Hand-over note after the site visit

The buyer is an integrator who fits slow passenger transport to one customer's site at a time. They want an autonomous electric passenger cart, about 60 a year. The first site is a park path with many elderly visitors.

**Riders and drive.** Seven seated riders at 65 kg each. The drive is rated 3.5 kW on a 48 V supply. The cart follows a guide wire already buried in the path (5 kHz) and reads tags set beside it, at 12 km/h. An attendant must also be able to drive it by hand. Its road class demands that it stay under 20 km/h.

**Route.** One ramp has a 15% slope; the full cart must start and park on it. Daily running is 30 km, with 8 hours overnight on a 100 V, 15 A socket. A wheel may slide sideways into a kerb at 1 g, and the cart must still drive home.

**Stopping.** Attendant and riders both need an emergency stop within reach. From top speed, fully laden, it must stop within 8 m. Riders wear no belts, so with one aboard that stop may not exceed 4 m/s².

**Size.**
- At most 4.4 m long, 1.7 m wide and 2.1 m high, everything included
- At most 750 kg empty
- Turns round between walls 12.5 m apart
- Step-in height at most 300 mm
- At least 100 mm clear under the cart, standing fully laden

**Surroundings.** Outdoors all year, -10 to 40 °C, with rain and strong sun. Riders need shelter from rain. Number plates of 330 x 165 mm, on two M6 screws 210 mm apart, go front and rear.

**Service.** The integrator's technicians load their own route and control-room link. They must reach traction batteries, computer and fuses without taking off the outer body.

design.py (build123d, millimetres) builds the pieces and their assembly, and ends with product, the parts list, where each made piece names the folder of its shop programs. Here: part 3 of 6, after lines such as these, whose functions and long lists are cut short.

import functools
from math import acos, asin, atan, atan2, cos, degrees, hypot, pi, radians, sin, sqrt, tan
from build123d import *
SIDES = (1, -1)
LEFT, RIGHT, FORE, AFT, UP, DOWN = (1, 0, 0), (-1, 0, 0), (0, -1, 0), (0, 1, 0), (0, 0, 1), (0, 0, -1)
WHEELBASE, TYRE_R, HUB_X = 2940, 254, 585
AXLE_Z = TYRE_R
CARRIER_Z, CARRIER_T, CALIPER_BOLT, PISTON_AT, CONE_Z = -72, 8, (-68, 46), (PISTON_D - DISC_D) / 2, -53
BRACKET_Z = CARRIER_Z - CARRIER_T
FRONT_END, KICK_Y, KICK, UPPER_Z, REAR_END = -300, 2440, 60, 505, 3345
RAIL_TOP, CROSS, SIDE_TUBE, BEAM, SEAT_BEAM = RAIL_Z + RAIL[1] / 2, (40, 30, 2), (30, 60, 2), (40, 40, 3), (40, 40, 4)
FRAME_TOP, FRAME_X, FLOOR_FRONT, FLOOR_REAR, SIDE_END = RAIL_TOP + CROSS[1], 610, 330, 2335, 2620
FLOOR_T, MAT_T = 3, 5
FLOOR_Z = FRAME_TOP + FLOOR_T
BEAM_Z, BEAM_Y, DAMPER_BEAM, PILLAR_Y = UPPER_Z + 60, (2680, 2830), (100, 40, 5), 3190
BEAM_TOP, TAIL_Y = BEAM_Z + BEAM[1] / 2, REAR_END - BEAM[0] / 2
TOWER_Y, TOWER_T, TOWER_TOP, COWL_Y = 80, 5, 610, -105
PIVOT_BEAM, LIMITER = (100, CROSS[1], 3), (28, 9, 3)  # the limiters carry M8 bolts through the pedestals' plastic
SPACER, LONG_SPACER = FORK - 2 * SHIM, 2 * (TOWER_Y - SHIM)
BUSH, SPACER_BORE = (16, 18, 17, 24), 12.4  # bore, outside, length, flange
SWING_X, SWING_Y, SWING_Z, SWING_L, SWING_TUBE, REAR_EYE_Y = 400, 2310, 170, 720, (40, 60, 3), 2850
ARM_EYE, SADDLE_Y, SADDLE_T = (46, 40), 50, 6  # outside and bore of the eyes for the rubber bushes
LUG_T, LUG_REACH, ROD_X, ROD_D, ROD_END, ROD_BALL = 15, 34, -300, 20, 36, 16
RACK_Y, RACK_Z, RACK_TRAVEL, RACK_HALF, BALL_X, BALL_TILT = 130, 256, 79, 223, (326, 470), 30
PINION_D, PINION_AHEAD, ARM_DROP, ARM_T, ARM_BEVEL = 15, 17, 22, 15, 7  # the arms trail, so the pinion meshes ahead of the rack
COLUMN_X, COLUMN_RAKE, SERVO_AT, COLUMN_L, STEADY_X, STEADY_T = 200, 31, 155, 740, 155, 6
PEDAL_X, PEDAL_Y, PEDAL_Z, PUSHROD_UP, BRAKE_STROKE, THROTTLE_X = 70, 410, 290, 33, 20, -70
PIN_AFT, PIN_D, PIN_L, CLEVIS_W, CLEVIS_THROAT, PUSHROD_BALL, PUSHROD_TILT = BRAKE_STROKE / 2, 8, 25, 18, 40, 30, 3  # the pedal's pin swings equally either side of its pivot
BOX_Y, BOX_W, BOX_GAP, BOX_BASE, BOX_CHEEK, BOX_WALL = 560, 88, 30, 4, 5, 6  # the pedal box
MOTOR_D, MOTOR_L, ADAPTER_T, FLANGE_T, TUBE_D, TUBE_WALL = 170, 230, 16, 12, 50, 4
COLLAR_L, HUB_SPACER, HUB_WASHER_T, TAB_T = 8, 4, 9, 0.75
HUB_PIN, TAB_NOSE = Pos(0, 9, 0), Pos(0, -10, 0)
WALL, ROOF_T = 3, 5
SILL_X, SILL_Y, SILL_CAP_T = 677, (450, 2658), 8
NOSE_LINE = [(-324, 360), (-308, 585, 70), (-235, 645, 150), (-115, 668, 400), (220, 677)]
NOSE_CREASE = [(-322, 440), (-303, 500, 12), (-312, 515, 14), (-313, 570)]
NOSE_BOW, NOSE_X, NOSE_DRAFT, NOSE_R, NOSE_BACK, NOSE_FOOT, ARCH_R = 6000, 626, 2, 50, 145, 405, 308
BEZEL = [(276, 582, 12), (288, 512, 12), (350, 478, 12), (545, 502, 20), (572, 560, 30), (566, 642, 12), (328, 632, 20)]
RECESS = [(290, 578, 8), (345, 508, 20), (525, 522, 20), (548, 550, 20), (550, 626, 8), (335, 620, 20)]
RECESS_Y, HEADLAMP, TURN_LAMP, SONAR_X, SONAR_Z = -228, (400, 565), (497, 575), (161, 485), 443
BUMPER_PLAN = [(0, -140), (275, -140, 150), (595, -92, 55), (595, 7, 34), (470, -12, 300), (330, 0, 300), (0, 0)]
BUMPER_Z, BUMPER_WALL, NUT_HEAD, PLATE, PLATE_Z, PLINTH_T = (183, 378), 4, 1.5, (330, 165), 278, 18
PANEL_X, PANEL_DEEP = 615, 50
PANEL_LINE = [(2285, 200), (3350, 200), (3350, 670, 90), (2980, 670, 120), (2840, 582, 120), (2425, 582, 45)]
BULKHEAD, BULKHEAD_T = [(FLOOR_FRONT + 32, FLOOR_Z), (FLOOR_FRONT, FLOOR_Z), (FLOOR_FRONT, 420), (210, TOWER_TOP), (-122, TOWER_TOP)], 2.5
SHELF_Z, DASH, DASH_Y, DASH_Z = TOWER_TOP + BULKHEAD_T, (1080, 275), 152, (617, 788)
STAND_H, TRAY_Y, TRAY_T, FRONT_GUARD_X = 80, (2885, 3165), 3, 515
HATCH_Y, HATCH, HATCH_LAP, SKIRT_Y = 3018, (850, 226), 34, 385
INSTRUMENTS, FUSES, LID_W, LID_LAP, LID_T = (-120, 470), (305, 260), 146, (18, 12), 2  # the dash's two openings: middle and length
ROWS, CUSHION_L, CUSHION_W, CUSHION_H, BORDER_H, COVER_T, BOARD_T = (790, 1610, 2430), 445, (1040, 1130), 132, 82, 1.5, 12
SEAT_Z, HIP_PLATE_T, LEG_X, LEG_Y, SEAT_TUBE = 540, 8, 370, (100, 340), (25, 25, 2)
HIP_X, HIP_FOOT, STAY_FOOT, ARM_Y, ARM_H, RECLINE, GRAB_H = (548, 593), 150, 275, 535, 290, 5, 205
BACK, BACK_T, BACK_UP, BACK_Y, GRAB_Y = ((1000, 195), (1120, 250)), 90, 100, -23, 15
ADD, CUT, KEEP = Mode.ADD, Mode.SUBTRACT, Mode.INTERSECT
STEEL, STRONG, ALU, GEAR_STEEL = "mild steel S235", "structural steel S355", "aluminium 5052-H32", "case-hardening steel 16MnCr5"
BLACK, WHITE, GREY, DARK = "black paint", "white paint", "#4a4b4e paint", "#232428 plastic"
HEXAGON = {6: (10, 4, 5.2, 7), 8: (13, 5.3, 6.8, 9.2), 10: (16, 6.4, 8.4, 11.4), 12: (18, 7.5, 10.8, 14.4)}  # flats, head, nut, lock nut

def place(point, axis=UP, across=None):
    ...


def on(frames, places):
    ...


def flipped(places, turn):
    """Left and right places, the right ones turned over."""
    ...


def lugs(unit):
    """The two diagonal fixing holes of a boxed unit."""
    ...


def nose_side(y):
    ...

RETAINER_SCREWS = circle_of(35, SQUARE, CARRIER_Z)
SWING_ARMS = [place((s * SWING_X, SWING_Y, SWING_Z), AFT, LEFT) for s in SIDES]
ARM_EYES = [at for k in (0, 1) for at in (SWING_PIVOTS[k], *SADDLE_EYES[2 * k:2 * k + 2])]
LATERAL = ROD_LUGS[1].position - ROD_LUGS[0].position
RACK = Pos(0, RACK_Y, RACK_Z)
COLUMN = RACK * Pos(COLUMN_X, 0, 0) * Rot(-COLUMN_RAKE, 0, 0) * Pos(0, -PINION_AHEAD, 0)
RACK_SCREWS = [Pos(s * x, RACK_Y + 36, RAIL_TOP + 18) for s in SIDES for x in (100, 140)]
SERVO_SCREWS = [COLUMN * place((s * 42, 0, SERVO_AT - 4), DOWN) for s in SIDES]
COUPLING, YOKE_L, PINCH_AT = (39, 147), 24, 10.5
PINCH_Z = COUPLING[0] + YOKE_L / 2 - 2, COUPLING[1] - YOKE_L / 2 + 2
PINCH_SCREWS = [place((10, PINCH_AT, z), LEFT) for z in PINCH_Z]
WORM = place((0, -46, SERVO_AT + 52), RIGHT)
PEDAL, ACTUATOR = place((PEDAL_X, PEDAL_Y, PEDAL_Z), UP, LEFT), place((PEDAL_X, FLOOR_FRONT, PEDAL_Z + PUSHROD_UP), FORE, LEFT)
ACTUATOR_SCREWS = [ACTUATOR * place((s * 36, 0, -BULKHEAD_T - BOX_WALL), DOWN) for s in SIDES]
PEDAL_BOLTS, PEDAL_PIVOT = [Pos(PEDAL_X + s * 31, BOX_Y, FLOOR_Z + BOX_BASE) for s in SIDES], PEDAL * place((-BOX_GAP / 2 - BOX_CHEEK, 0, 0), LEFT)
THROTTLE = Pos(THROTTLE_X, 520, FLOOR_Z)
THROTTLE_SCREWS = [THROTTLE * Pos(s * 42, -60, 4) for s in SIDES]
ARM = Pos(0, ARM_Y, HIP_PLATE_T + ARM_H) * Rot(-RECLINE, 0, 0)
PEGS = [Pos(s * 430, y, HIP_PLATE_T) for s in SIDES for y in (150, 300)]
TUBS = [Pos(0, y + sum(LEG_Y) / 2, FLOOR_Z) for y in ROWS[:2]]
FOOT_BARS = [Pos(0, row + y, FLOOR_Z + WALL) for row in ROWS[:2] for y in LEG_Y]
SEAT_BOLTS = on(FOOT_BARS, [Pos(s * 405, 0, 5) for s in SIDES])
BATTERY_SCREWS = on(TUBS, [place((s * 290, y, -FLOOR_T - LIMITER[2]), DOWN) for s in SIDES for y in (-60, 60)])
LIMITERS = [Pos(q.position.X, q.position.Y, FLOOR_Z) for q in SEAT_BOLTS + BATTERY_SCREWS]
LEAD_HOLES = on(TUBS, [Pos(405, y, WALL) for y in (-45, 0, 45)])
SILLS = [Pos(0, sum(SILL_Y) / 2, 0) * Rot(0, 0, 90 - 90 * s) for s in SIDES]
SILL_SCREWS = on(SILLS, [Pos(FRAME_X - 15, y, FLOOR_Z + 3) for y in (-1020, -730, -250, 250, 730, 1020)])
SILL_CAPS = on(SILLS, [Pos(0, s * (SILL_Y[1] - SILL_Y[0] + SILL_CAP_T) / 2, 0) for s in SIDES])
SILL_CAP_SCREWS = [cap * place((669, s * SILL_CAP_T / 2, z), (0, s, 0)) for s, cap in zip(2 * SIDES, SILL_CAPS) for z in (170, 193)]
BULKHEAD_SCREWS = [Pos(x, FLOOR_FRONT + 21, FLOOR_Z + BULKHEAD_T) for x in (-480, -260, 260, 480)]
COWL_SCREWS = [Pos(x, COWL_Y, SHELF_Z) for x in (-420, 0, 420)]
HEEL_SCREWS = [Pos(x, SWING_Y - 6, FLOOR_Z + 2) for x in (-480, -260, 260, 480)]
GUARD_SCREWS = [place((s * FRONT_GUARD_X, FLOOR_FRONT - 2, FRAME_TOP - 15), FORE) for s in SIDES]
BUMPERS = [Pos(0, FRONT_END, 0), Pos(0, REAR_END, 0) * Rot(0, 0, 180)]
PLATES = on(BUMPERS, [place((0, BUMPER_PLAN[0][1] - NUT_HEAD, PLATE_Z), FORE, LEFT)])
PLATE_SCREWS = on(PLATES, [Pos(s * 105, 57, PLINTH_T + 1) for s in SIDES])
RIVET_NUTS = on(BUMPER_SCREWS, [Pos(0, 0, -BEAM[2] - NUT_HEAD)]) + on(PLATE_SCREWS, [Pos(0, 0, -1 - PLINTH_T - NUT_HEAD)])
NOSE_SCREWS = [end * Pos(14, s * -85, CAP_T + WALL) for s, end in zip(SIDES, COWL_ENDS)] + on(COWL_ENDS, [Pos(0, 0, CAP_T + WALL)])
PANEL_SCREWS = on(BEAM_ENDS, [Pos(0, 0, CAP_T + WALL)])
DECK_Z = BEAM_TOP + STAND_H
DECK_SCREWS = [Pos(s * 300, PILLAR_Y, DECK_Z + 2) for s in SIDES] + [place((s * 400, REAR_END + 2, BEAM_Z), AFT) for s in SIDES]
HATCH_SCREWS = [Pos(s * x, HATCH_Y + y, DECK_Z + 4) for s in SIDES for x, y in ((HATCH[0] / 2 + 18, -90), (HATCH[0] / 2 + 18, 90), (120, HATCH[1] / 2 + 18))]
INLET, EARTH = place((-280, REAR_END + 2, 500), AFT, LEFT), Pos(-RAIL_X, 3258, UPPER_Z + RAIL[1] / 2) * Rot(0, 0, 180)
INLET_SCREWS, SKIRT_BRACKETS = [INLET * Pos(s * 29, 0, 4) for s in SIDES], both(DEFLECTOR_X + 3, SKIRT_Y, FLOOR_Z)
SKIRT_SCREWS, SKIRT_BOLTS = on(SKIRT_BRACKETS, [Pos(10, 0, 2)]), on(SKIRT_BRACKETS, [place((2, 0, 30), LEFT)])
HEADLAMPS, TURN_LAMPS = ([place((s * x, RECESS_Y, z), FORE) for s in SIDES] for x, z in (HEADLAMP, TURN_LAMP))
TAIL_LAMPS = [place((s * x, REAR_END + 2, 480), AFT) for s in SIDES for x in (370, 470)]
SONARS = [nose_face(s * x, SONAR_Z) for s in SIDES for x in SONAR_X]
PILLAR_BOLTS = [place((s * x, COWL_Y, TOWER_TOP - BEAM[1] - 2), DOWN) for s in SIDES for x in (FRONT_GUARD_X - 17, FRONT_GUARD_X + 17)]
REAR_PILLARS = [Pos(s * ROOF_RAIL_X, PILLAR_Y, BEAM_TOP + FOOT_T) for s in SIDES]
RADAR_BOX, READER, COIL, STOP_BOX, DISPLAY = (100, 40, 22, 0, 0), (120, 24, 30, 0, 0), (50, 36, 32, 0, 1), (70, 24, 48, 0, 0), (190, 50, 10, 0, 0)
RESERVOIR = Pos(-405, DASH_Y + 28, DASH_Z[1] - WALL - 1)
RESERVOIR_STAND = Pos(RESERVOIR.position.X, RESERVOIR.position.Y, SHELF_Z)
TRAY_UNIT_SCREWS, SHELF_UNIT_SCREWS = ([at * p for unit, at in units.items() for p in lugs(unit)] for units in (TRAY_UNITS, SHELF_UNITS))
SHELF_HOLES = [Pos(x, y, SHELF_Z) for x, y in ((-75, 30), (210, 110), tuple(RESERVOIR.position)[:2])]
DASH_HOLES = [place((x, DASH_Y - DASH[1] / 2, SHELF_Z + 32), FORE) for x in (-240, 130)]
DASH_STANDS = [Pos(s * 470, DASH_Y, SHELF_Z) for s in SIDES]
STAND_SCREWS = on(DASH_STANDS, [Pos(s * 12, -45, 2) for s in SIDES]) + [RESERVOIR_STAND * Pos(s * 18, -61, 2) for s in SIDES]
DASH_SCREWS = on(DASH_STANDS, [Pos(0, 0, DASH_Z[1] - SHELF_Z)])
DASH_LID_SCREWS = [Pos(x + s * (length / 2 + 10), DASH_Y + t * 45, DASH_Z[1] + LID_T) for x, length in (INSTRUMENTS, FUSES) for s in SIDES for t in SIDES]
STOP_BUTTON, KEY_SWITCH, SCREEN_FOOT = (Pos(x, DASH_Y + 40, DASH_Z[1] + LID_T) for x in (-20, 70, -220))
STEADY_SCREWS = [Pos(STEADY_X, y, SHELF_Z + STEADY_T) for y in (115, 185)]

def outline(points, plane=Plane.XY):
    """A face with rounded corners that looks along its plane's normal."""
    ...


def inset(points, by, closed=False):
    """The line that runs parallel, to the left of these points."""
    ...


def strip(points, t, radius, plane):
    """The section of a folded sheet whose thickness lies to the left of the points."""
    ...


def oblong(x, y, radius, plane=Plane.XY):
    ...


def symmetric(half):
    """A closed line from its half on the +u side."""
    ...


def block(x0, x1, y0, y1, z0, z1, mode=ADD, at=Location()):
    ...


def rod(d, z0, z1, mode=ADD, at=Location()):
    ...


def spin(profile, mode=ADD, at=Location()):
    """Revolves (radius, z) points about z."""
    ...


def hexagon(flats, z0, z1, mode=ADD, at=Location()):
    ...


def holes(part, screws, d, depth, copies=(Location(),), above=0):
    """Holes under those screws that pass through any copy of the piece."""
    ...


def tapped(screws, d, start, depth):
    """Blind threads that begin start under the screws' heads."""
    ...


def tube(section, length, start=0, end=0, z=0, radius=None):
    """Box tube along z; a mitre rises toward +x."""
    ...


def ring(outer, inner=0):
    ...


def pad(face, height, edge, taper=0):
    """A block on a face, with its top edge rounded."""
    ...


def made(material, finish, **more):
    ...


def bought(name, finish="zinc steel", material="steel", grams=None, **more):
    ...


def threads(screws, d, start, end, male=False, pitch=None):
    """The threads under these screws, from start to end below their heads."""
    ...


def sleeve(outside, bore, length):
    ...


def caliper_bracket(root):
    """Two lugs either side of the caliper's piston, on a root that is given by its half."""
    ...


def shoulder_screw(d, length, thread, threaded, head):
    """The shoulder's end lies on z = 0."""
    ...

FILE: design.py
@bought("slotted spring pin ISO 8752 3 x 12, heavy duty, 6.32 kN", "blackened steel", "spring steel", 0.39, flexible=True)
def make_hub_pin():
    with BuildPart() as p:
        spin([(0.9, -8), (1.3, -8), (1.5, -7.4), (1.5, 3.4), (1.3, 4), (0.9, 4)])
        block(0, 2, -0.18, 0.18, -8, 4, CUT)
    return p.part


@bought("tab washer with outer nose DIN 432, 10.5 x 26 x 0.75", material="mild steel", grams=2.6, flexible=True)
def make_tab_washer():
    """Once the screw is tight, its rim is bent up against a flat of the head."""
    flat, nose = HEXAGON[10][0] / 2 + 0.05, TAB_NOSE.position.Y
    with BuildPart() as p:
        extrude(ring(26, 10.5), TAB_T)
        block(-13, 13, flat + TAB_T, 13, 0, TAB_T, CUT)
        extrude(outline(symmetric([(9, 0), (4, 4.5, 6)]), Plane.XZ.offset(-flat)), -TAB_T)
        block(-2.25, 2.25, -13, nose - TAB_T / 2, 0, TAB_T, CUT)
        block(-2.25, 2.25, nose - TAB_T / 2, nose + TAB_T / 2, -3, 0)
    return p.part


@made(STEEL, BLACK)
def make_bearing_retainer():
    with BuildPart() as p:
        extrude(Pos(0, 0, BRACKET_Z) * ring(88, 48), CARRIER_T)
        holes(p, RETAINER_SCREWS, 9, CARRIER_T)
    return p.part


@made(STRONG, BLACK)
def make_rear_caliper_bracket():
    """Welded round the bearing cup."""
    with BuildPart() as p:
        caliper_bracket([(54, 54, 53), (-20, 54, 60)])
        rod(84.4, BRACKET_Z - CARRIER_T, BRACKET_Z, CUT)
    return p.part


@made(STRONG, BLACK)
def make_axle_saddle():
    """About the axle; one hangs on each side of a swing arm."""
    drop = SWING_Z - AXLE_Z
    with BuildPart() as p:
        extrude(outline(symmetric([(SADDLE_Y + 30, drop - 24, 16), (28, 40, 30)]), Plane.YZ), SADDLE_T / 2, both=True)
        rod(TUBE_D + 0.4, -SADDLE_T, SADDLE_T, CUT, place((0, 0, 0), LEFT))
        rod(12.2, -SADDLE_T, SADDLE_T, CUT, [place((0, s * SADDLE_Y, drop), LEFT) for s in SIDES])
    return p.part


SWING_START = -38


@made(STRONG, BLACK)
def make_swing_arm():
    with BuildPart() as p:
        tube(SWING_TUBE, SWING_L - SWING_START, z=SWING_START)
        rod(ARM_EYE[0], -SWING_TUBE[0], SWING_TUBE[0], CUT, [SWING_ARMS[0].inverse() * eye for eye in ARM_EYES[:3]])
    return p.part


@made(STEEL, BLACK)
def make_arm_eye():
    return sleeve(*ARM_EYE, SWING_TUBE[0])


@bought("flanged suspension bush 16 x 40 x 22, flange 46, polyurethane rubber 70 Shore A", "black rubber", "rubber", 27)
def make_arm_bush():
    """Two in each eye; those at the axle give 1.2 mm when one wheel rises 40."""
    bore, outside, flange, depth = BUSH[0] / 2 + 0.03, ARM_EYE[1] / 2 + 0.03, (SPACER - SWING_TUBE[0]) / 2 - 0.05, SWING_TUBE[0] / 2 - 0.5
    with BuildPart() as p:
        spin([(bore, flange), (ARM_EYE[0] / 2, flange, 1), (ARM_EYE[0] / 2, 0), (outside, 0), (outside, 2 - depth), (outside - 1, -depth), (bore, -depth)])
    return p.part


@made(STRONG, BLACK)
def make_lateral_rod():
    """From the left rail to the right axle tube; its front ball lies on the arms' pivot axis, so the axle rises without moving sideways."""
    with BuildPart() as p:
        rod(ROD_D, ROD_END, LATERAL.length - ROD_END)
        tapped([place((0, 0, ROD_END), DOWN), Pos(0, 0, LATERAL.length - ROD_END)], 12, 0, 26)
    return p.part


ROD_END_UNIT = "spherical rod end, male shank M12 x 54, ball 12 x 16, PTFE lined, 19 kN"


@bought(ROD_END_UNIT, grams=59, threads=threads([place((0, 0, 0), RIGHT)], 12, 21, 54, True))
def make_rod_end():
    with BuildPart() as p:
        rod(32, -6, 6)
        spin([(0, 12), (5.9, 12), (5.9, 20), (6, 21), (6, 53), (5, 54), (0, 54)], at=place((0, 0, 0), LEFT))
        Sphere(11.15, mode=CUT)
    return p.part


@bought(ROD_END_UNIT, "steel", grams=26)
def make_rod_ball():
    with BuildPart() as p:
        Sphere(11.115)
        extrude(ring(30, 12.03), ROD_BALL / 2, both=True, mode=KEEP)
    return p.part


# ======== Steering and pedals

STEERING_GEAR = "rack and pinion steering gear, 158 mm travel, 47 mm a turn, with bellows, and tie rods whose balls tilt 30 degrees"
SERVO = "steering column with servo motor 12 V 300 W, worm gearbox 18:1, 25 N m rated, 45 N m peak, with absolute angle sensor, torque sensor, and a clutch that opens without current"
PINION = RACK.inverse() * COLUMN
TIE_ROD, BALL_R, STUD_END = BALL_X[1] - BALL_X[0], 11, ARM_DROP + ARM_T + 14


@bought(STEERING_GEAR, "aluminium", "aluminium", 1500)
def make_rack_housing():
    foot = RAIL_TOP + 8 - RACK_Z
    with BuildPart() as p:
        rod(35, -RACK_HALF, RACK_HALF, at=place((0, 0, 0), LEFT))
        rod(40, -24, 35, at=PINION)
        for s in SIDES:
            extrude(outline([(-14, foot), (48, foot), (48, foot + 10), (22, foot + 10, 4), (14, 0), (-14, 0)], Plane.YZ.offset(s * 120)), 32, both=True)
        rod(22.1, -RACK_HALF, RACK_HALF, CUT, place((0, 0, 0), LEFT))
        rod(PINION_D + 0.1, -20, 35, CUT, PINION)
        rod(24.1, 19.9, 30.1, CUT, PINION)
        holes(p, RACK_SCREWS, 9, 10, [RACK])
    return p.part


def ball_seat(at):
    with Locations(at):
        Sphere(BALL_R + 0.05, mode=CUT)
    spin([(0, 0), (20 * tan(radians(BALL_TILT + 30.5)), 20), (0, 20)], CUT, at)


@bought(STEERING_GEAR, "steel", grams=1900)
def make_rack():
    end = RACK_HALF + RACK_TRAVEL
    with BuildPart() as p:
        rod(22, -end, end, at=place((0, 0, 0), LEFT))
        block(COLUMN_X - RACK_TRAVEL - 12, COLUMN_X + RACK_TRAVEL + 12, PINION_D / 2 + 0.2 - PINION_AHEAD, -12, -12, 12, CUT, Rot(-COLUMN_RAKE, 0, 0))
        for way in (LEFT, RIGHT):
            rod(30, end, BALL_X[0] + 8, at=place((0, 0, 0), way))
            ball_seat(place(Vector(way) * BALL_X[0], way))
    return p.part


def yoke_spigot(pinch, way):
    """A shaft's end for a yoke: a lead-in, a flat that clocks it, and a waist that the pinch screw locks."""
    r, at = PINION_D / 2, place((0, 0, pinch), way, LEFT)
    spin([(0, -14), (r, -14), (r, -5), (r - 1.3, -5), (r - 1.3, 5), (r, 5), (r, 11), (r - 1.5, 13), (0, 13)], at=at)
    block(-r, r, -r, 1.5 - r, pinch - 14, pinch + 14, CUT)


@bought(STEERING_GEAR, "steel", grams=150)
def make_pinion():
    with BuildPart() as p:
        rod(PINION_D, -19.9, PINCH_Z[0] - 14)
        rod(24, 20, 30)
        yoke_spigot(PINCH_Z[0], UP)
    return p.part


@bought(STEERING_GEAR, "zinc steel", grams=330)
def make_tie_rod():
    outward = place((0, 0, 0), LEFT)
    with BuildPart() as p:
        Sphere(BALL_R)
        rod(11, 0, 80, at=outward)
        hexagon(17, 74, 80, at=outward)
        rod(18, 80, TIE_ROD, at=outward)
        spin([(0, -8), (16, -8), (16, 14, 5), (0, 14)], at=Pos(TIE_ROD, 0, 0))
        ball_seat(place((TIE_ROD, 0, 0), DOWN))
    return p.part


@bought(STEERING_GEAR, "zinc steel", grams=70, threads=threads([Location()], 10, STUD_END - 16, STUD_END, True))
def make_ball_stud():
    with BuildPart() as p:
        Sphere(BALL_R)
        spin([(0, 0), (5.5, 0), (5.5, 5 - ARM_DROP), (9, 3 - ARM_DROP), (9, -ARM_DROP), (5, -ARM_DROP), (5, -STUD_END), (0, -STUD_END)])
    return p.part


@bought(STEERING_GEAR, "black rubber", "rubber", 60)
def make_bellows():
    folds = [(19 + 5 * (k % 2), RACK_HALF + 5 + 6 * k) for k in range(17)]
    with BuildPart() as p:
        spin([(19, RACK_HALF - 2.5), *folds, *((r - 1.5, z) for r, z in folds[::-1]), (17.5, RACK_HALF - 2.5)])
    return p.part


@bought("double universal steering joint, 108 long, with two pinch yokes for 15 mm shafts with a flat", grams=380, threads=threads(PINCH_SCREWS, 8, 11, 20))
def make_column_coupling():
    """It takes up what the rack's and the servo's brackets are out of line; drawn straight and in one piece."""
    middle, r = sum(COUPLING) / 2, PINION_D / 2 + 0.02
    with BuildPart() as p:
        rod(28, middle - 6, middle + 6)
        for end, way, pinch in zip(COUPLING, (UP, DOWN), PINCH_Z):
            at = place((0, 0, end), way, LEFT)
            rod(28, 0, YOKE_L + 2, at=at)
            rod(20, YOKE_L, YOKE_L + 26, at=at)
            for across in (LEFT, AFT):
                rod(14, -15, 15, at=at * place((0, 0, YOKE_L + 13), across))
            block(-10, 10, 0, PINCH_AT + 8, pinch - 9, pinch + 9)
            block(10, 20, 3, 20, pinch - 9, pinch + 9, CUT)
            spin([(0, 0), (r + 1, 0), (r, 1), (r, YOKE_L + 1), (0, YOKE_L + 1)], CUT, at)
            block(-6, 6, -r - 1, 1.48 - PINION_D / 2, pinch - 8, pinch + 8)
            block(-1, 1, 0, 20, pinch - 12, pinch + 12, CUT)
        holes(p, PINCH_SCREWS, 8.4, 10)
        holes(p, PINCH_SCREWS, 8, 24)
    return p.part


@bought(SERVO, BLACK, "aluminium", 5200, threads=threads([COLUMN.inverse() * q for q in SERVO_SCREWS], 8, 4, 16))
def make_steering_servo():
    with BuildPart() as p:
        extrude(Pos(0, 0, SERVO_AT) * oblong(108, 64, 14), 12)
        spin([(0, SERVO_AT), (29, SERVO_AT), (29, SERVO_AT + 32), (50, SERVO_AT + 32, 4), (50, SERVO_AT + 72, 4), (26, SERVO_AT + 76), (26, SERVO_AT + 105), (19, SERVO_AT + 105), (19, COLUMN_L), (0, COLUMN_L)])
        spin([(0, -35), (17, -35), (17, 50), (35, 55), (35, 185, 6), (0, 185)], at=WORM)
        rod(20.1, SERVO_AT, COLUMN_L, CUT)
        rod(70.2, SERVO_AT + 41.9, SERVO_AT + 62.1, CUT)
        holes(p, SERVO_SCREWS, 8, 16, [COLUMN])
    return p.part


@bought(SERVO, "steel", grams=1900, threads=threads([Pos(0, 0, COLUMN_L + 45)], 12, 0, 19, True))
def make_column_shaft():
    with BuildPart() as p:
        yoke_spigot(PINCH_Z[1], DOWN)
        rod(20, PINCH_Z[1] + 14, COLUMN_L + 2)
        rod(70, SERVO_AT + 42, SERVO_AT + 62)
        hexagon(16, COLUMN_L + 2, COLUMN_L + 26)
        rod(12, COLUMN_L + 26, COLUMN_L + 45)
    return p.part


@bought("steering wheel 340 mm, three spokes", DARK, "polyurethane on steel", 1300)
def make_steering_wheel():
    with BuildPart() as p:
        spin([(0, 2), (24, 2), (42, 48, 5), (18, 48), (18, 27), (0, 27)])
        for angle in (0, 90, 180):
            extrude(Rot(0, 0, angle) * outline([(30, 24), (156, 54), (156, 64), (30, 40)], Plane.XZ), 16, both=True)
        with Locations((0, 0, 60)):
            Torus(156, 14)
        hexagon(16.05, 0, 30, CUT)
    return p.part

@made(STRONG, BLACK)
def make_column_steady():
    lean, root = tan(radians(COLUMN_RAKE)), COLUMN.position
    knee, edge = root.Y + (SHELF_Z - root.Z) * lean - 60, STEADY_X - 25
    with BuildPart() as p:
        extrude(strip([(100, SHELF_Z), (knee, SHELF_Z), (knee + 78, SHELF_Z - 78 * lean)], STEADY_T, 8, Plane.YZ.offset(edge)), COLUMN_X + 40 - edge)
        extrude(Pos(STEADY_X + 75, 90, SHELF_Z) * oblong(100, 100, 10), STEADY_T, mode=CUT)
        rod(38.4, 0, COLUMN_L, CUT, COLUMN)
        holes(p, STEADY_SCREWS, 7, STEADY_T)
    return p.part


BOX_FRONT, BOX_END = FLOOR_FRONT + BULKHEAD_T + BOX_WALL, BOX_Y + CROSS[0] / 2


@made(STEEL, BLACK)
def make_pedal_base():
    """With wall and cheeks it makes a box that takes the force between pedal and brake actuator."""
    with BuildPart() as p:
        extrude(Pos(PEDAL_X, 0, FLOOR_Z) * outline(symmetric([(BOX_W / 2, BULKHEAD[0][0] + 2, 5), (BOX_W / 2, BOX_END, 5)])), BOX_BASE)
        holes(p, PEDAL_BOLTS, 9, BOX_BASE)
    return p.part


@made(STEEL, BLACK)
def make_pedal_wall():
    with BuildPart() as p:
        extrude(Pos(PEDAL_X, BOX_FRONT, FLOOR_Z + 59) * oblong(96, 100, 6, Plane.XZ), BOX_WALL)
        rod(28, -20, 0, CUT, ACTUATOR)
        holes(p, ACTUATOR_SCREWS, 9, BOX_WALL)
    return p.part


@made(STEEL, BLACK)
def make_pedal_cheek():
    """About the pedal's pivot."""
    front, end, foot = BOX_FRONT - PEDAL_Y, BOX_END - 8 - PEDAL_Y, FLOOR_Z + BOX_BASE - PEDAL_Z
    with BuildPart() as p:
        extrude(outline([(front, foot), (end, foot), (end, foot + 8, 3), (15, 17, 40), (-25, 22, 30), (front + 12, 56, 6), (front, 56)], Plane.YZ), BOX_CHEEK / 2, both=True)
        rod(10.2, -BOX_CHEEK, BOX_CHEEK, CUT, place((0, 0, 0), LEFT))
    return p.part


@bought("shoulder screw 10 x 40, M8, ISO 7379, 12.9", "blackened steel", grams=38.9, threads=threads([Location()], 8, 2.8, 13, True))
def make_pedal_pivot():
    return shoulder_screw(10, BOX_GAP + 2 * BOX_CHEEK, 8, 13, (16, 7))


PEDAL_PAD = Pos(0, 50, 195) * Rot(-70, 0, 0)  # a ratio of 5 to the pushrod


@made(STEEL, BLACK)
def make_pedal_lever():
    a, b = ((PEDAL_PAD * Pos(0, y, 0)).position for y in (14, -14))
    with BuildPart() as p:
        extrude(outline([(-17, -17, 16), (15, -17, 16), (28, 30, 60), (28, 105, 60), (a.Y, a.Z), (b.Y, b.Z), (-4, 105, 80), (-17, 20, 60)], Plane.YZ), 4, both=True)
        rod(20.2, -4, 4, CUT, place((0, 0, 0), LEFT))
        rod(PIN_D + 0.1, -4, 4, CUT, place((0, PIN_AFT, PUSHROD_UP), LEFT))
    return p.part


@made(STEEL, BLACK)
def make_pedal_hub():
    return sleeve(20, 10.2, BOX_GAP - 0.6)


@made(STEEL, BLACK)
def make_pedal_plate():
    with BuildPart() as p:
        extrude(oblong(110, 60, 12), 4)
    return p.part


@made("rubber", "black rubber")
def make_pedal_rubber():
    with BuildPart() as p:
        extrude(oblong(110, 60, 12), MAT_T)
    return p.part


BRAKE_UNIT = "electric brake actuator 12 V 1100 N with 19 mm tandem master cylinder, ball-ended pushrod, return spring, pressure sensor, stop input and a port for a remote reservoir"
FLUID_PORT, PUSHROD, PUSHROD_BALL_R = place((0, 0, 122), AFT), FLOOR_FRONT - PEDAL_Y - PIN_AFT, 6.5


@bought(BRAKE_UNIT, "aluminium", "aluminium", 2800, threads=threads([ACTUATOR.inverse() * q for q in ACTUATOR_SCREWS], 8, BULKHEAD_T + BOX_WALL, 22))
def make_brake_actuator():
    with BuildPart() as p:
        extrude(oblong(96, 60, 14), 14)
        spin([(0, 0), (28, 0), (28, 80, 4), (17, 84), (17, 160, 3), (0, 160)])
        rod(56, 0, 135, at=place((0, 0, 50), RIGHT))
        rod(14, 0, 30, at=FLUID_PORT)
        rod(19.1, 20, 44 + BRAKE_STROKE, CUT)
        rod(15, 0, 20, CUT)
        holes(p, ACTUATOR_SCREWS, 8, 22.5, [ACTUATOR])
    return p.part


@bought(BRAKE_UNIT, "steel", grams=45)
def make_brake_piston():
    with BuildPart() as p:
        rod(19, 20, 44)
        with Locations((0, 0, PUSHROD_BALL)):
            Sphere(PUSHROD_BALL_R + 0.05, mode=CUT)
        spin([(0, PUSHROD_BALL), (4.6, PUSHROD_BALL), (6, 20), (0, 20)], CUT)
    return p.part


@bought(BRAKE_UNIT, "zinc steel", grams=120)
def make_pushrod():
    """A link between its ball in the piston and the pedal's pin: it tilts 0.7 degrees over the stroke, and is only pushed."""
    with BuildPart() as p:
        with Locations((0, 0, PUSHROD_BALL)):
            Sphere(PUSHROD_BALL_R)
        rod(8, 10, PUSHROD_BALL)
        rod(10, PUSHROD + CLEVIS_THROAT, 10)
        extrude(Pos(0, 0, PUSHROD + CLEVIS_THROAT / 2) * oblong(16, CLEVIS_THROAT + 20, 6, Plane.YZ), CLEVIS_W / 2, both=True)
        block(-4.3, 4.3, -8, 8, PUSHROD - 10, PUSHROD + CLEVIS_THROAT, CUT)
        rod(PIN_D + 0.06, -CLEVIS_W / 2, CLEVIS_W / 2, CUT, place((0, 0, PUSHROD), LEFT))
    return p.part


SPLIT_PIN = place((0, PIN_D / 2, 3.5 - PIN_L), AFT, LEFT)


@bought("clevis pin ISO2341 B 8 x 25, 2 mm cross hole, zinc-plated", material="free-cutting steel", grams=13.3)
def make_pushrod_pin():
    r = PIN_D / 2
    with BuildPart() as p:
        spin([(0, -PIN_L), (r - 1.15, -PIN_L), (r, 2 - PIN_L), (r, 0), (7, 0), (7, 2), (6, 3), (0, 3)])
        rod(2, -PIN_D, 0, CUT, SPLIT_PIN)
    return p.part


@bought("plain washer ISO7089 M8, 16 x 1.6, zinc steel", material="mild steel", grams=1.8)
def make_pushrod_washer():
    with BuildPart() as p:
        extrude(ring(16, 8.4), 1.6)
    return p.part


@bought("opened split pin ISO1234 2 x 16, in 8 mm pin, zinc-plated steel", material="mild steel", grams=0.42, flexible=True)
def make_split_pin():
    """Its eye and opened legs are drawn flat."""
    legs = [(0.5, -PIN_D), (8.3, -PIN_D - 4.5), (7.9, -PIN_D - 5.2), (0.1, -PIN_D - 0.8)]
    with BuildPart() as p:
        rod(1.75, -PIN_D - 0.6, 0.8)
        extrude(outline(symmetric(legs), Plane.XZ), 0.8, both=True)
        extrude(Plane.XZ * Pos(0, 2) * ring(3.5, 1.8), 0.8, both=True)
    return p.part


@bought("remote brake fluid reservoir 0.12 l with two chambers, level switch and vented cap, for a 46 mm hole", DARK, "PP", 190, threads=threads([Location()], 45, 0, 14, True, 1.5))
def make_brake_reservoir():
    """It is filled from the top of the dash."""
    with BuildPart() as p:
        spin([(0, -110), (4, -110), (4, -96), (21.5, -92, 4), (21.5, -14), (22.5, -14), (22.5, 0), (27, 0), (27, 3), (22, 3), (22, 6), (25, 6), (25, 18, 3), (0, 18)])
    return p.part


@made(ALU, "aluminium")
def make_reservoir_stand():
    """The reservoir stays on the shelf, with its hose, when the dash comes off."""
    top = RESERVOIR.position.Z - SHELF_Z - 2
    with BuildPart() as p:
        extrude(strip([(-76, 0), (-40, 0), (-40, top), (33, top)], 2, 3, Plane.YZ), 33, both=True)
        holes(p, STAND_SCREWS[4:], 5.5, 2, [RESERVOIR_STAND])
        holes(p, [RESERVOIR], 46, 2, [RESERVOIR_STAND])
    return p.part


@bought("panel nut M45x1.5", "grey plastic", "PA6", 9, threads=threads([Location()], 45, 0, -7, False, 1.5))
def make_reservoir_nut():
    with BuildPart() as p:
        hexagon(55, 0, 7)
        rod(45, 0, 7, CUT)
    return p.part


ACCELERATOR = "electronic accelerator pedal with return spring, two Hall tracks"


@bought(ACCELERATOR, DARK, "PA6-GF30", 250)
def make_accelerator_base():
    with BuildPart() as p:
        extrude(Pos(0, -45, 0) * oblong(104, 130, 8), 4)
        for s in SIDES:
            block(s * 25.2, s * 33, -14, 14, 4, 32)
        rod(8, -33, 33, at=place((0, 0, 18), LEFT))
        holes(p, THROTTLE_SCREWS, 5.5, 4, [THROTTLE])
    return p.part


@bought(ACCELERATOR, DARK, "PA6-GF30", 180)
def make_accelerator_treadle():
    pivot = place((0, 0, 18), LEFT)
    with BuildPart() as p:
        block(-25, 25, -170, 0, -5, 5, at=Pos(0, 0, 18) * Rot(-50, 0, 0))
        rod(22, -25, 25, at=pivot)
        rod(8.1, -25, 25, CUT, pivot)
    return p.part


# ======== Floor and body panels

@made(ALU, BLACK)
def make_floor():
    with BuildPart() as p:
        block(-FRAME_X, FRAME_X, FLOOR_FRONT, FLOOR_REAR, FRAME_TOP, FLOOR_Z)
        holes(p, SILL_SCREWS + BULKHEAD_SCREWS + SKIRT_SCREWS, 5.5, 8)
        holes(p, HEEL_SCREWS, 7, 8)
        holes(p, SEAT_BOLTS + BATTERY_SCREWS + PEDAL_BOLTS, 9, 12)
        holes(p, THROTTLE_SCREWS, 3.8, 8)
        holes(p, LEAD_HOLES, 25, 8)
    return p.part


TUB_TOP, TUB_R, TUB_H = (1010, 430), 100, SEAT_Z - FLOOR_Z
TUB_ROOM = 3  # between a pedestal's trimmed rim and the hip plates
TUB_SIDE = [(-56, 0, 12), (-48, 125, 30), (-8, 170, 30), (0, TUB_H)]  # outward from the rim, height


@made("rubber", "#2b2b2e rubber")
def make_floor_mat():
    front, foot = BULKHEAD[0][0] + 2, TUB_SIDE[0][0] + 2
    with BuildPart() as p:
        extrude(outline(symmetric([(573, front, 10), (573, 2283, 10)]), Plane.XY.offset(FLOOR_Z)), MAT_T)
        for at in TUBS:
            extrude(at * oblong(TUB_TOP[0] + 2 * foot, TUB_TOP[1] + 2 * foot, TUB_R + foot), MAT_T, mode=CUT)
        block(PEDAL_X - BOX_W / 2 - 2, PEDAL_X + BOX_W / 2 + 2, front, BOX_END + 2, FLOOR_Z, FLOOR_Z + MAT_T, CUT)
        extrude(THROTTLE * Pos(0, -45, 0) * oblong(108, 134, 10), MAT_T, mode=CUT)
        block(THROTTLE_X - 5, THROTTLE_X + 5, front, THROTTLE.position.Y, FLOOR_Z, FLOOR_Z + MAT_T, CUT)  # for the accelerator's lead
    return p.part


SILL_LINE = [(FRAME_X, 150), (658, 150), (671, 156), (SILL_X, 168), (SILL_X, 194), (672, 207), (660, 214), (626, 220), (614, FLOOR_Z + 3), (575, FLOOR_Z + 3), (575, FLOOR_Z), (FRAME_X, FLOOR_Z)]
SILL_VOID = [(612.5, 152.5), (657.5, 152.5), (669, 158), (671, 163), (664, 165), (664, 175), (674.5, 177), (674.5, 186), (664, 188), (664, 198), (671.5, 201), (670, 205.3), (659, 211.6), (624.3, 217.8), (612.5, 244)]
SILL_RIBS = (653, 643, 633), (609, 604, 586, 581)


def ribbed(a, b, ribs):
    """A tread from a to b, with lengthwise ribs."""
    return [(x + aside, a[1] + (b[1] - a[1]) * (x + aside - a[0]) / (b[0] - a[0]) + up) for x in ribs for aside, up in ((1.6, 0), (1, 1.2), (-1, 1.2), (-1.6, 0))]


SILL_SECTION = [*SILL_LINE[:7], *ribbed(*SILL_LINE[6:8], SILL_RIBS[0]), *SILL_LINE[7:9], *ribbed(*SILL_LINE[8:10], SILL_RIBS[1]), *SILL_LINE[9:]]


@made("aluminium 6063-T6", "#3a3c41 paint")
def make_sill():
    with BuildPart() as p:
        extrude(outline(SILL_SECTION, Plane.XZ), (SILL_Y[1] - SILL_Y[0]) / 2, both=True)
        extrude(outline(SILL_VOID, Plane.XZ), (SILL_Y[1] - SILL_Y[0]) / 2, both=True, mode=CUT)
        holes(p, SILL_SCREWS, 5.5, 3, SILLS[:1])
        for at in SILL_CAP_SCREWS[:4]:
            spin([(0, 0), (2, 0), (2, -24), (0, -25.2)], CUT, SILLS[0].inverse() * at)
    return p.part


@made("ABS", DARK)
def make_sill_cap():
    with BuildPart() as p:
        extrude(outline([*SILL_LINE[:9], (FRAME_X, FLOOR_Z + 3)], Plane.XZ), SILL_CAP_T / 2, both=True)
        holes(p, SILL_CAP_SCREWS, 5.5, SILL_CAP_T, SILL_CAPS[:1])
    return p.part


@made(ALU, BLACK)
def make_bulkhead():
    """Toe board and the shelf under the dash."""
    slope = Vector(0, BULKHEAD[3][1] - BULKHEAD[2][1], BULKHEAD[2][0] - BULKHEAD[3][0]).normalized()
    column = Plane(COLUMN).z_dir
    through = COLUMN.position + column * ((Vector(0, *BULKHEAD[2]) - COLUMN.position).dot(slope) / column.dot(slope))
    with BuildPart() as p:
        extrude(strip(BULKHEAD[::-1], BULKHEAD_T, 4, Plane.YZ), 555, both=True)
        for s in SIDES:
            block(s * 470, s * 560, -130, COWL_Y + 45, TOWER_TOP, SHELF_Z, CUT)
        rod(52, -1, 4, CUT, place(through, slope))
        rod(28, -BULKHEAD_T, 0, CUT, ACTUATOR)
        holes(p, ACTUATOR_SCREWS, 9, BULKHEAD_T + BOX_WALL)
        holes(p, BULKHEAD_SCREWS, 5.5, BULKHEAD_T)
        holes(p, SHELF_UNIT_SCREWS + STAND_SCREWS, 3.8, 6)
        holes(p, STEADY_SCREWS + COWL_SCREWS, 6.6, 9)
        holes(p, SHELF_HOLES, 40, BULKHEAD_T)
    return p.part


@made(ALU, BLACK)
def make_heel_panel():
    with BuildPart() as p:
        extrude(strip([(2285, FLOOR_Z), (2326, FLOOR_Z), (2446, BEAM_TOP)], 2, 3, Plane.YZ), PANEL_X - PANEL_DEEP - 2, both=True)
        holes(p, HEEL_SCREWS, 7, 2)
    return p.part


@made(ALU, BLACK)
def make_front_guard():
    top = TOWER_TOP - BEAM[1]
    with BuildPart() as p:
        extrude(strip([(FLOOR_FRONT, 165), (FLOOR_FRONT, 400), (160, top), (-165, top), (-198, top - 30)], 2, 3, Plane.YZ), 70, both=True)
        holes(p, PILLAR_BOLTS[:2], 9, 2, [Pos(FRONT_GUARD_X, 0, 0)])
        holes(p, GUARD_SCREWS[:1], 5.5, 2, [Pos(FRONT_GUARD_X, 0, 0)])
    return p.part


GUARD_SWEEP, GUARD_X, TRIM_T = 192, 470, 20


@made("ABS", DARK)
def make_rear_guard():
    """About the axle, from its front edge over the top."""
    with BuildPart() as p:
        width = PANEL_X + TRIM_T - GUARD_X
        revolve(outline([(-width / 2, -ARCH_R), (width / 2, -ARCH_R), (width / 2, WALL - ARCH_R), (-width / 2, WALL - ARCH_R)]), Axis((0, 0, 0), RIGHT), GUARD_SWEEP)
    return p.part


@made("ABS", DARK)
def make_rear_arch_trim():
    with BuildPart() as p:
        revolve(outline([(-TRIM_T / 2, -ARCH_R - 28), (TRIM_T / 2, -ARCH_R - 28), (TRIM_T / 2, -ARCH_R), (-TRIM_T / 2, -ARCH_R)]), Axis((0, 0, 0), RIGHT), GUARD_SWEEP)
    return p.part


@functools.cache
def nose_body(depth=0, creased=True):
    """What lies depth under the nose's outside."""
    axis, line = Axis((0, NOSE_LINE[0][0] + NOSE_BOW, 0), UP), inset(NOSE_LINE, -depth)
    turned = lambda points: Solid.revolve(outline(points, Plane.YZ).rotate(axis, -8), 16, axis)
    side = lambda y: nose_side(y) - depth / cos(radians(NOSE_DRAFT))
    with BuildPart() as p:
        add(turned([*line, (line[-1][0], line[0][1])]))
        extrude(outline(symmetric([(side(-400), -400), (side(200), 200)]), Plane.XY.offset(375)), 400, mode=KEEP)
        fillet([e for e in p.edges() if min(abs(v.X) for v in e.vertices()) > 500 and e.center().Z > 380 and e.center().Y < 195], NOSE_R - depth)
        if creased:
            crease = inset(NOSE_CREASE, -depth)
            add(turned([*crease, (-340, crease[-1][1]), (-340, crease[0][1])]).transform_geometry(Matrix()), mode=CUT)
    return p.part


def sided(points, s):
    return [(s * q[0], *q[1:]) for q in points]


def lamp_opening(s):
    return sided(inset(RECESS, -WALL - 0.7, True), s)


SCREEN_CUT = symmetric([(552, -113, 12), (566, -126, 12), (604, -126, 12), (604, 220)])
FENDER_CUT = [(-10, 680), (70, 652, 90), (NOSE_BACK + 12, 520), (220, 520), (220, 680)]


@made("ABS", WHITE)
def make_nose():
    with BuildPart() as p:
        add(nose_body())
        add(nose_body(WALL), mode=CUT)
        block(-700, 700, -400, NOSE_BACK, NOSE_FOOT, 700, KEEP)
        extrude(outline(SCREEN_CUT, Plane.XY.offset(600)), 100, mode=CUT)
        extrude(outline(FENDER_CUT, Plane.YZ), 700, both=True, mode=CUT)
        rod(2 * ARCH_R, 500, 700, CUT, [place((0, 0, AXLE_Z), way) for way in (LEFT, RIGHT)])
        for s in SIDES:
            extrude(outline(lamp_opening(s), Plane.XZ.offset(190)), 150, mode=CUT)
        holes(p, SONARS, 19, 6, above=2)
        holes(p, NOSE_SCREWS, 9, 5, above=2)
    return p.part


BEZEL_LAND = Plane((450, -227, 0), z_dir=(sin(radians(9)), -cos(radians(9)), 0))  # the rim ends on a land of 2 to 3 where it runs out on the bonnet


def lamp_bezel(s):
    with BuildPart() as p:
        extrude(outline(BEZEL, Plane.XZ.offset(150)), 200)
        add(nose_body(-0.35), mode=CUT)
        split(bisect_by=BEZEL_LAND, keep=Keep.TOP)
        extrude(outline(inset(RECESS, -WALL - 0.55, True), Plane.XZ.offset(-RECESS_Y - 4)), 120)
        add(nose_body(-8, False), mode=KEEP)
        extrude(outline(RECESS, Plane.XZ.offset(-RECESS_Y)), 120, mode=CUT)
        holes(p, [HEADLAMPS[0], TURN_LAMPS[0]], 10.6, 4)
        if s < 0:
            mirror(about=Plane.YZ, mode=Mode.REPLACE)
    return p.part


@made("PA12", WHITE)
def make_left_bezel():
    return lamp_bezel(1)


@made("PA12", WHITE)
def make_right_bezel():
    return lamp_bezel(-1)


def round_lamp(d, height):
    """An LED lamp on a hollow M10 stud that carries its leads."""
    with BuildPart() as p:
        spin([(3, -18), (5, -18), (5, 0), (d / 2, 0), (d / 2, 0.6 * height), (d / 2 - 5, 0.6 * height), (d / 2 - 5, 0.7 * height), (d / 4, height, d / 3), (0, height), (0, 2), (3, 2)])
    return p.part


LAMP_STUD = threads([Location()], 10, 0, 18, True)


@bought("LED headlamp 100 mm, 12 V 18 W", "#a9c4c8 plastic", "PC", 260, threads=LAMP_STUD)
def make_headlamp():
    return round_lamp(100, 34)


@bought("LED turn lamp 72 mm, clear lens, 12 V 3 W", "#dcdcd6 plastic", "PC", 80, threads=LAMP_STUD)
def make_turn_lamp():
    return round_lamp(72, 18)


@bought("LED tail, stop and turn lamp 80 mm, 12 V 3 W", "red plastic", "PC", 90, threads=LAMP_STUD)
def make_tail_lamp():
    return round_lamp(80, 22)


@bought("LED side marker 50 mm, 12 V 1 W", "#e0601a plastic", "PC", 40, threads=LAMP_STUD)
def make_side_marker():
    return round_lamp(50, 24)


@bought("ultrasonic parking sensor 12 V, for a 19 mm hole", "#e4e4e6 plastic", "PBT-GF30", 18)
def make_ultrasonic_sensor():
    with BuildPart() as p:
        spin([(0, -22), (9, -22), (9.45, -18), (9.45, 0.2), (12.5, 0.2), (12, 2), (8, 2), (8, 1.4), (0, 1.4)])
    return p.part


@functools.cache
def bumper_body(depth=0):
    with BuildPart() as p:
        extrude(outline(inset(symmetric(BUMPER_PLAN), depth, True), Plane.XY.offset(BUMPER_Z[0] + depth)), BUMPER_Z[1] - BUMPER_Z[0] - 2 * depth)
        fillet(p.edges().group_by(Axis.Z)[-1], 32 - depth)
        fillet(p.edges().group_by(Axis.Z)[0], 24 - depth)
    return p.part


@made("HDPE", "#2c2d31 plastic")
def make_bumper():
    """Hollowed at the back to stay 20 off the steered tyres; the rear one is the same."""
    with BuildPart() as p:
        add(bumper_body())
        add(bumper_body(BUMPER_WALL), mode=CUT)
        holes(p, RIVET_NUTS, 9, BUMPER_WALL, BUMPERS[:1])
    return p.part


@bought("blind rivet nut M6, flat head, sheet 3-5.5, steel", material="zinc steel", grams=4.7, threads=threads([Location()], 6, 10, 16.5))
def make_rivet_nut():
    with BuildPart() as p:
        spin([(3.2, NUT_HEAD), (6.5, NUT_HEAD), (6.5, 0), (4.47, 0), (4.47, -16.5), (3, -16.5), (3, -10), (3.2, -10)])
    return p.part


def panel_screw(shoulder, sheet, head, length):
    """It tightens on its shoulder, and the plastic sheet may grow in the sun under its head."""
    with BuildPart() as p:
        spin([(0, -sheet - length), (3, -sheet - length), (3, -sheet), (shoulder / 2, -sheet), (shoulder / 2, 0), (head / 2, 0), (head / 2, 0.8), (4, 3, 5), (0, 3)])
        hexagon(4, 0, 3, CUT)
    return p.part


@bought("shouldered fairing screw M6, shoulder 8 x 3, head 16", "blackened steel", grams=6, threads=threads([Location()], 6, WALL, WALL + 8, True))
def make_fairing_screw():
    return panel_screw(8, WALL, 16, 8)


@bought("shouldered fairing screw M6, shoulder 8 x 8, head 22, sealed under its head", "blackened steel", grams=12, threads=threads([Location()], 6, ROOF_T + 3, ROOF_T + 15, True))
def make_roof_screw():
    return panel_screw(8, ROOF_T + 3, 22, 12)


@bought("large or penny washer ISO7093 M6, 18 x 1.6, zinc steel", material="mild steel", grams=2.8)
def make_large_washer():
    with BuildPart() as p:
        extrude(ring(18, 6.4), 1.6)
    return p.part


@made("ABS", DARK)
def make_plate_plinth():
    with BuildPart() as p:
        extrude(oblong(PLATE[0] - 4, PLATE[1] - 4, 8), PLINTH_T)
        extrude(Pos(0, -14, 0) * oblong(PLATE[0] - 60, PLATE[1] - 80, 12), PLINTH_T, mode=CUT)
        holes(p, PLATE_SCREWS[:2], 7, PLINTH_T + 1, PLATES[:1])
    return p.part


@bought("number plate 330 x 165", WHITE, "aluminium", 145)
def make_number_plate():
    with BuildPart() as p:
        extrude(Pos(0, 0, PLINTH_T) * oblong(*PLATE, 10), 1)
        holes(p, PLATE_SCREWS[:2], 7, 1, PLATES[:1])
    return p.part


PANEL_DRAFT, PANEL_CUT = 5, 392


def panel_body(depth=0, past=0):
    """The left rear panel's shape, depth under its outside and continued past its rim."""
    lean = radians(PANEL_DRAFT)
    line = inset(PANEL_LINE, depth / cos(lean) - past * tan(lean), True)
    line = [(*q[:2], q[2] or 40 - depth) for q in line]
    return pad(outline(line, Plane.YZ.offset(PANEL_X - PANEL_DEEP - past)), PANEL_DEEP + past - depth, 20 - depth, PANEL_DRAFT)


def rear_panel(s):
    with BuildPart() as p:
        add(panel_body())
        add(panel_body(WALL, 1), mode=CUT)
        block(0, 700, 2000, 3500, 0, FLOOR_Z + MAT_T, CUT)
        block(0, 700, WHEELBASE, 3500, 0, PANEL_CUT, CUT)
        rod(2 * ARCH_R + 0.4, 0, 700, CUT, place((0, WHEELBASE, AXLE_Z), LEFT))
        holes(p, PANEL_SCREWS[:2], 9, WALL)
        if s < 0:
            mirror(about=Plane.YZ, mode=Mode.REPLACE)
    return p.part


@made("ABS", WHITE)
def make_left_rear_panel():
    return rear_panel(1)


@made("ABS", WHITE)
def make_right_rear_panel():
    return rear_panel(-1)


@made(ALU, WHITE)
def make_rear_deck():
    """Deck and tail."""
    with BuildPart() as p:
        extrude(strip([(2884, BEAM_TOP + 12), (2884, DECK_Z), (REAR_END, DECK_Z, STAND_H), (REAR_END, PANEL_CUT)], 2, 3, Plane.YZ), PANEL_X - PANEL_DEEP - 2, both=True)
        for at in flipped(REAR_PILLARS, Rot(0, 0, 180)):
            block(-18, 30, -23, 23, 0, 200, CUT, at)
        holes(p, DECK_SCREWS, 6.6, 2)
        holes(p, TAIL_LAMPS, 10.6, 2)
        extrude(Pos(0, HATCH_Y, DECK_Z) * oblong(*HATCH, 20), 2, mode=CUT)
        holes(p, HATCH_SCREWS, 9, 4)
        holes(p, [INLET], 41, 2)
        holes(p, INLET_SCREWS, 3.8, 6)
    return p.part


@made(ALU, WHITE)
def make_deck_hatch():
    """Over fuse, contactor, inverter and charger."""
    with BuildPart() as p:
        extrude(Pos(0, HATCH_Y, DECK_Z + 2) * outline(symmetric([(HATCH[0] / 2 + HATCH_LAP, y, 12) for y in (-HATCH[1] / 2 - 12, HATCH[1] / 2 + HATCH_LAP)])), 2)
        holes(p, HATCH_SCREWS, 7, 2)
    return p.part


def stand_section(height):
    return 40, height, 3


def stand(height, hole, width=26):
    """A slice of box tube, lying; a screw goes into its top."""
    with BuildPart() as p:
        tube(stand_section(height), width, z=-width / 2)
        rod(hole, height / 2 - 4, height / 2, CUT, place((0, 0, 0), AFT))
    return p.part


@made(STEEL, BLACK)
def make_deck_stand():
    return stand(STAND_H, 9, 36)


def dash_body(depth=0, past=0):
    grow = past * tan(radians(PANEL_DRAFT)) - depth / cos(radians(PANEL_DRAFT))
    return pad(Pos(0, DASH_Y, DASH_Z[0] - past) * oblong(DASH[0] + 2 * grow, DASH[1] + 2 * grow, 70 + grow), DASH_Z[1] - DASH_Z[0] + past - depth, 35 - depth, PANEL_DRAFT)


def dash_opening(opening, lap=(0, 0)):
    return Pos(opening[0], DASH_Y, DASH_Z[1]) * oblong(opening[1] + 2 * lap[0], LID_W + 2 * lap[1], 14)


RESERVOIR_WAY = Pos(RESERVOIR.position.X, RESERVOIR.position.Y, DASH_Z[1]) * ring(57)


@made("ABS", DARK)
def make_dash():
    with BuildPart() as p:
        add(dash_body())
        add(dash_body(WALL, 1), mode=CUT)
        holes(p, DASH_SCREWS, 5.5, WALL)
        for opening in (INSTRUMENTS, FUSES):
            extrude(dash_opening(opening), -WALL, mode=CUT)
        holes(p, DASH_LID_SCREWS, 9, LID_T + WALL)
        holes(p, DASH_HOLES, 40, 12)
        extrude(RESERVOIR_WAY, -WALL, mode=CUT)
    return p.part


@made(ALU, BLACK)
def make_instrument_panel():
    """It lifts off computer and guide board."""
    with BuildPart() as p:
        extrude(dash_opening(INSTRUMENTS, LID_LAP), LID_T)
        holes(p, DASH_LID_SCREWS, 7, LID_T)
        holes(p, [STOP_BUTTON, KEY_SWITCH], 22.5, LID_T)
        holes(p, on([SCREEN_FOOT], lugs(DISPLAY)), 6.6, LID_T + 3)
        holes(p, [SCREEN_FOOT], 20, LID_T)
    return p.part


@made(ALU, BLACK)
def make_fuse_lid():
    """Over fuse box and backup battery."""
    with BuildPart() as p:
        extrude(dash_opening(FUSES, LID_LAP), LID_T)
        holes(p, DASH_LID_SCREWS, 7, LID_T)
    return p.part


@made(ALU, "aluminium")
def make_dash_stand():
    top = DASH_Z[1] - WALL - SHELF_Z - 2
    with BuildPart() as p:
        extrude(strip([(-60, 0), (-24, 0), (-24, top), (16, top)], 2, 3, Plane.YZ), 24, both=True)
        holes(p, STAND_SCREWS[:2], 5.5, 2, DASH_STANDS[:1])
        holes(p, DASH_SCREWS[:1], 3.8, 6, DASH_STANDS[:1])
    return p.part


# ======== Benches

def tub_body(depth=0, past=0):
    """A pedestal's shape, depth under its outside and continued past its rim."""
    (u0, z0, _), (u1, z1) = TUB_SIDE[-2:]
    side = inset([(-TUB_R, 0), *TUB_SIDE[:-1], (u1 + past * (u1 - u0) / (z1 - z0), z1 + past)], depth)
    profile = [(u + TUB_R, z, r) for u, z, r in side] + [(0, side[-1][1])]
    x, y = (v / 2 - TUB_R for v in TUB_TOP)
    with BuildPart() as p:
        extrude(outline([(u + y, *rest) for u, *rest in profile[1:-1]] + [(-u - y, *rest) for u, *rest in profile[-2:0:-1]], Plane.YZ), x, both=True)
        extrude(outline([(u + x, *rest) for u, *rest in profile[1:-1]] + [(-u - x, *rest) for u, *rest in profile[-2:0:-1]], Plane.XZ), y, both=True)
        for k, (s, t) in enumerate(((1, 1), (-1, 1), (-1, -1), (1, -1))):
            corner = Pos(s * x, t * y, 0) * Rot(0, 0, 90 * k)
            revolve(corner * outline(profile, Plane.XZ), Axis(corner), 90)
    return p.part


@made("ABS", "#37383a plastic")
def make_pedestal():
    with BuildPart() as p:
        add(tub_body(0, 10))
        add(tub_body(WALL, 20), mode=CUT)
        block(-600, 600, -300, 300, 0, TUB_H - TUB_ROOM, KEEP)
        holes(p, LIMITERS, LIMITER[0] + 1, 0, TUBS[:1], WALL)
        holes(p, LEAD_HOLES[:3], 34, WALL, TUBS[:1])
    return p.part


@bought("extra large washer ISO7094 M8, 28 x 3, zinc steel", material="mild steel", grams=13)
def make_limiter():
    """It lies in a hole of the pedestal, so that the bolt clamps metal only."""
    with BuildPart() as p:
        extrude(ring(*LIMITER[:2]), LIMITER[2])
    return p.part


@made(STEEL, GREY)
def make_foot_bar():
    with BuildPart() as p:
        extrude(oblong(844, 40, 10), 5)
        holes(p, SEAT_BOLTS[:2], 9, 5, FOOT_BARS[:1])
    return p.part


@made(STEEL, GREY)
def make_seat_leg():
    with BuildPart() as p:
        tube(SEAT_TUBE, TUB_H - WALL - 5 - SEAT_TUBE[1])
    return p.part


@made(STEEL, GREY)
def make_seat_tube():
    with BuildPart() as p:
        tube(SEAT_TUBE, 940, z=-470)
    return p.part


def hip_plate(reach, front, rear):
    """About its hip rail, reaching inward along -x."""
    with BuildPart() as p:
        extrude(outline([(-reach, front, 8), (115 - reach, front, 8), (115 - reach, HIP_FOOT - 26, 4), (20, HIP_FOOT - 22, 14), (20, STAY_FOOT + 46, 14), (115 - reach, STAY_FOOT + 50, 4), (115 - reach, rear, 8), (-reach, rear, 8)]), HIP_PLATE_T / 2, both=True)
        rod(14, -HIP_PLATE_T, HIP_PLATE_T, CUT, [Pos(q.position.X - reach - 345, q.position.Y, 0) for q in PEGS[:2]])
    return p.part


@made(STRONG, GREY)
def make_hip_plate():
    return hip_plate(HIP_X[0] - 345, LEG_Y[0] - 14, LEG_Y[1] + 14)

@made(STRONG, GREY)
def make_rear_hip_plate():
    return hip_plate(HIP_X[1] - 345, LEG_Y[0] - 14, BEAM_Y[1] - ROWS[2] + 44)


STAY_ENDS = Vector(0, STAY_FOOT, HIP_PLATE_T), (ARM * Pos(0, 0, -4)).position
STAY_LEAN = degrees(atan2((STAY_ENDS[1] - STAY_ENDS[0]).Y, (STAY_ENDS[1] - STAY_ENDS[0]).Z))
HIP_END = (ARM * Pos(0, 0, 12.5)).position
HIP_RAIL = [(0, HIP_FOOT, HIP_PLATE_T), (0, HIP_FOOT, HIP_END.Z + (HIP_END.Y - HIP_FOOT) * tan(radians(RECLINE))), tuple(HIP_END)]
HIP_BEND, GRAB_BEND, RAIL_TUBE = 90, 60, (25, 21)


def grab_line(x):
    return [(-x, GRAB_Y, 0), (-x, GRAB_Y, GRAB_H), (x, GRAB_Y, GRAB_H), (x, GRAB_Y, 0)]
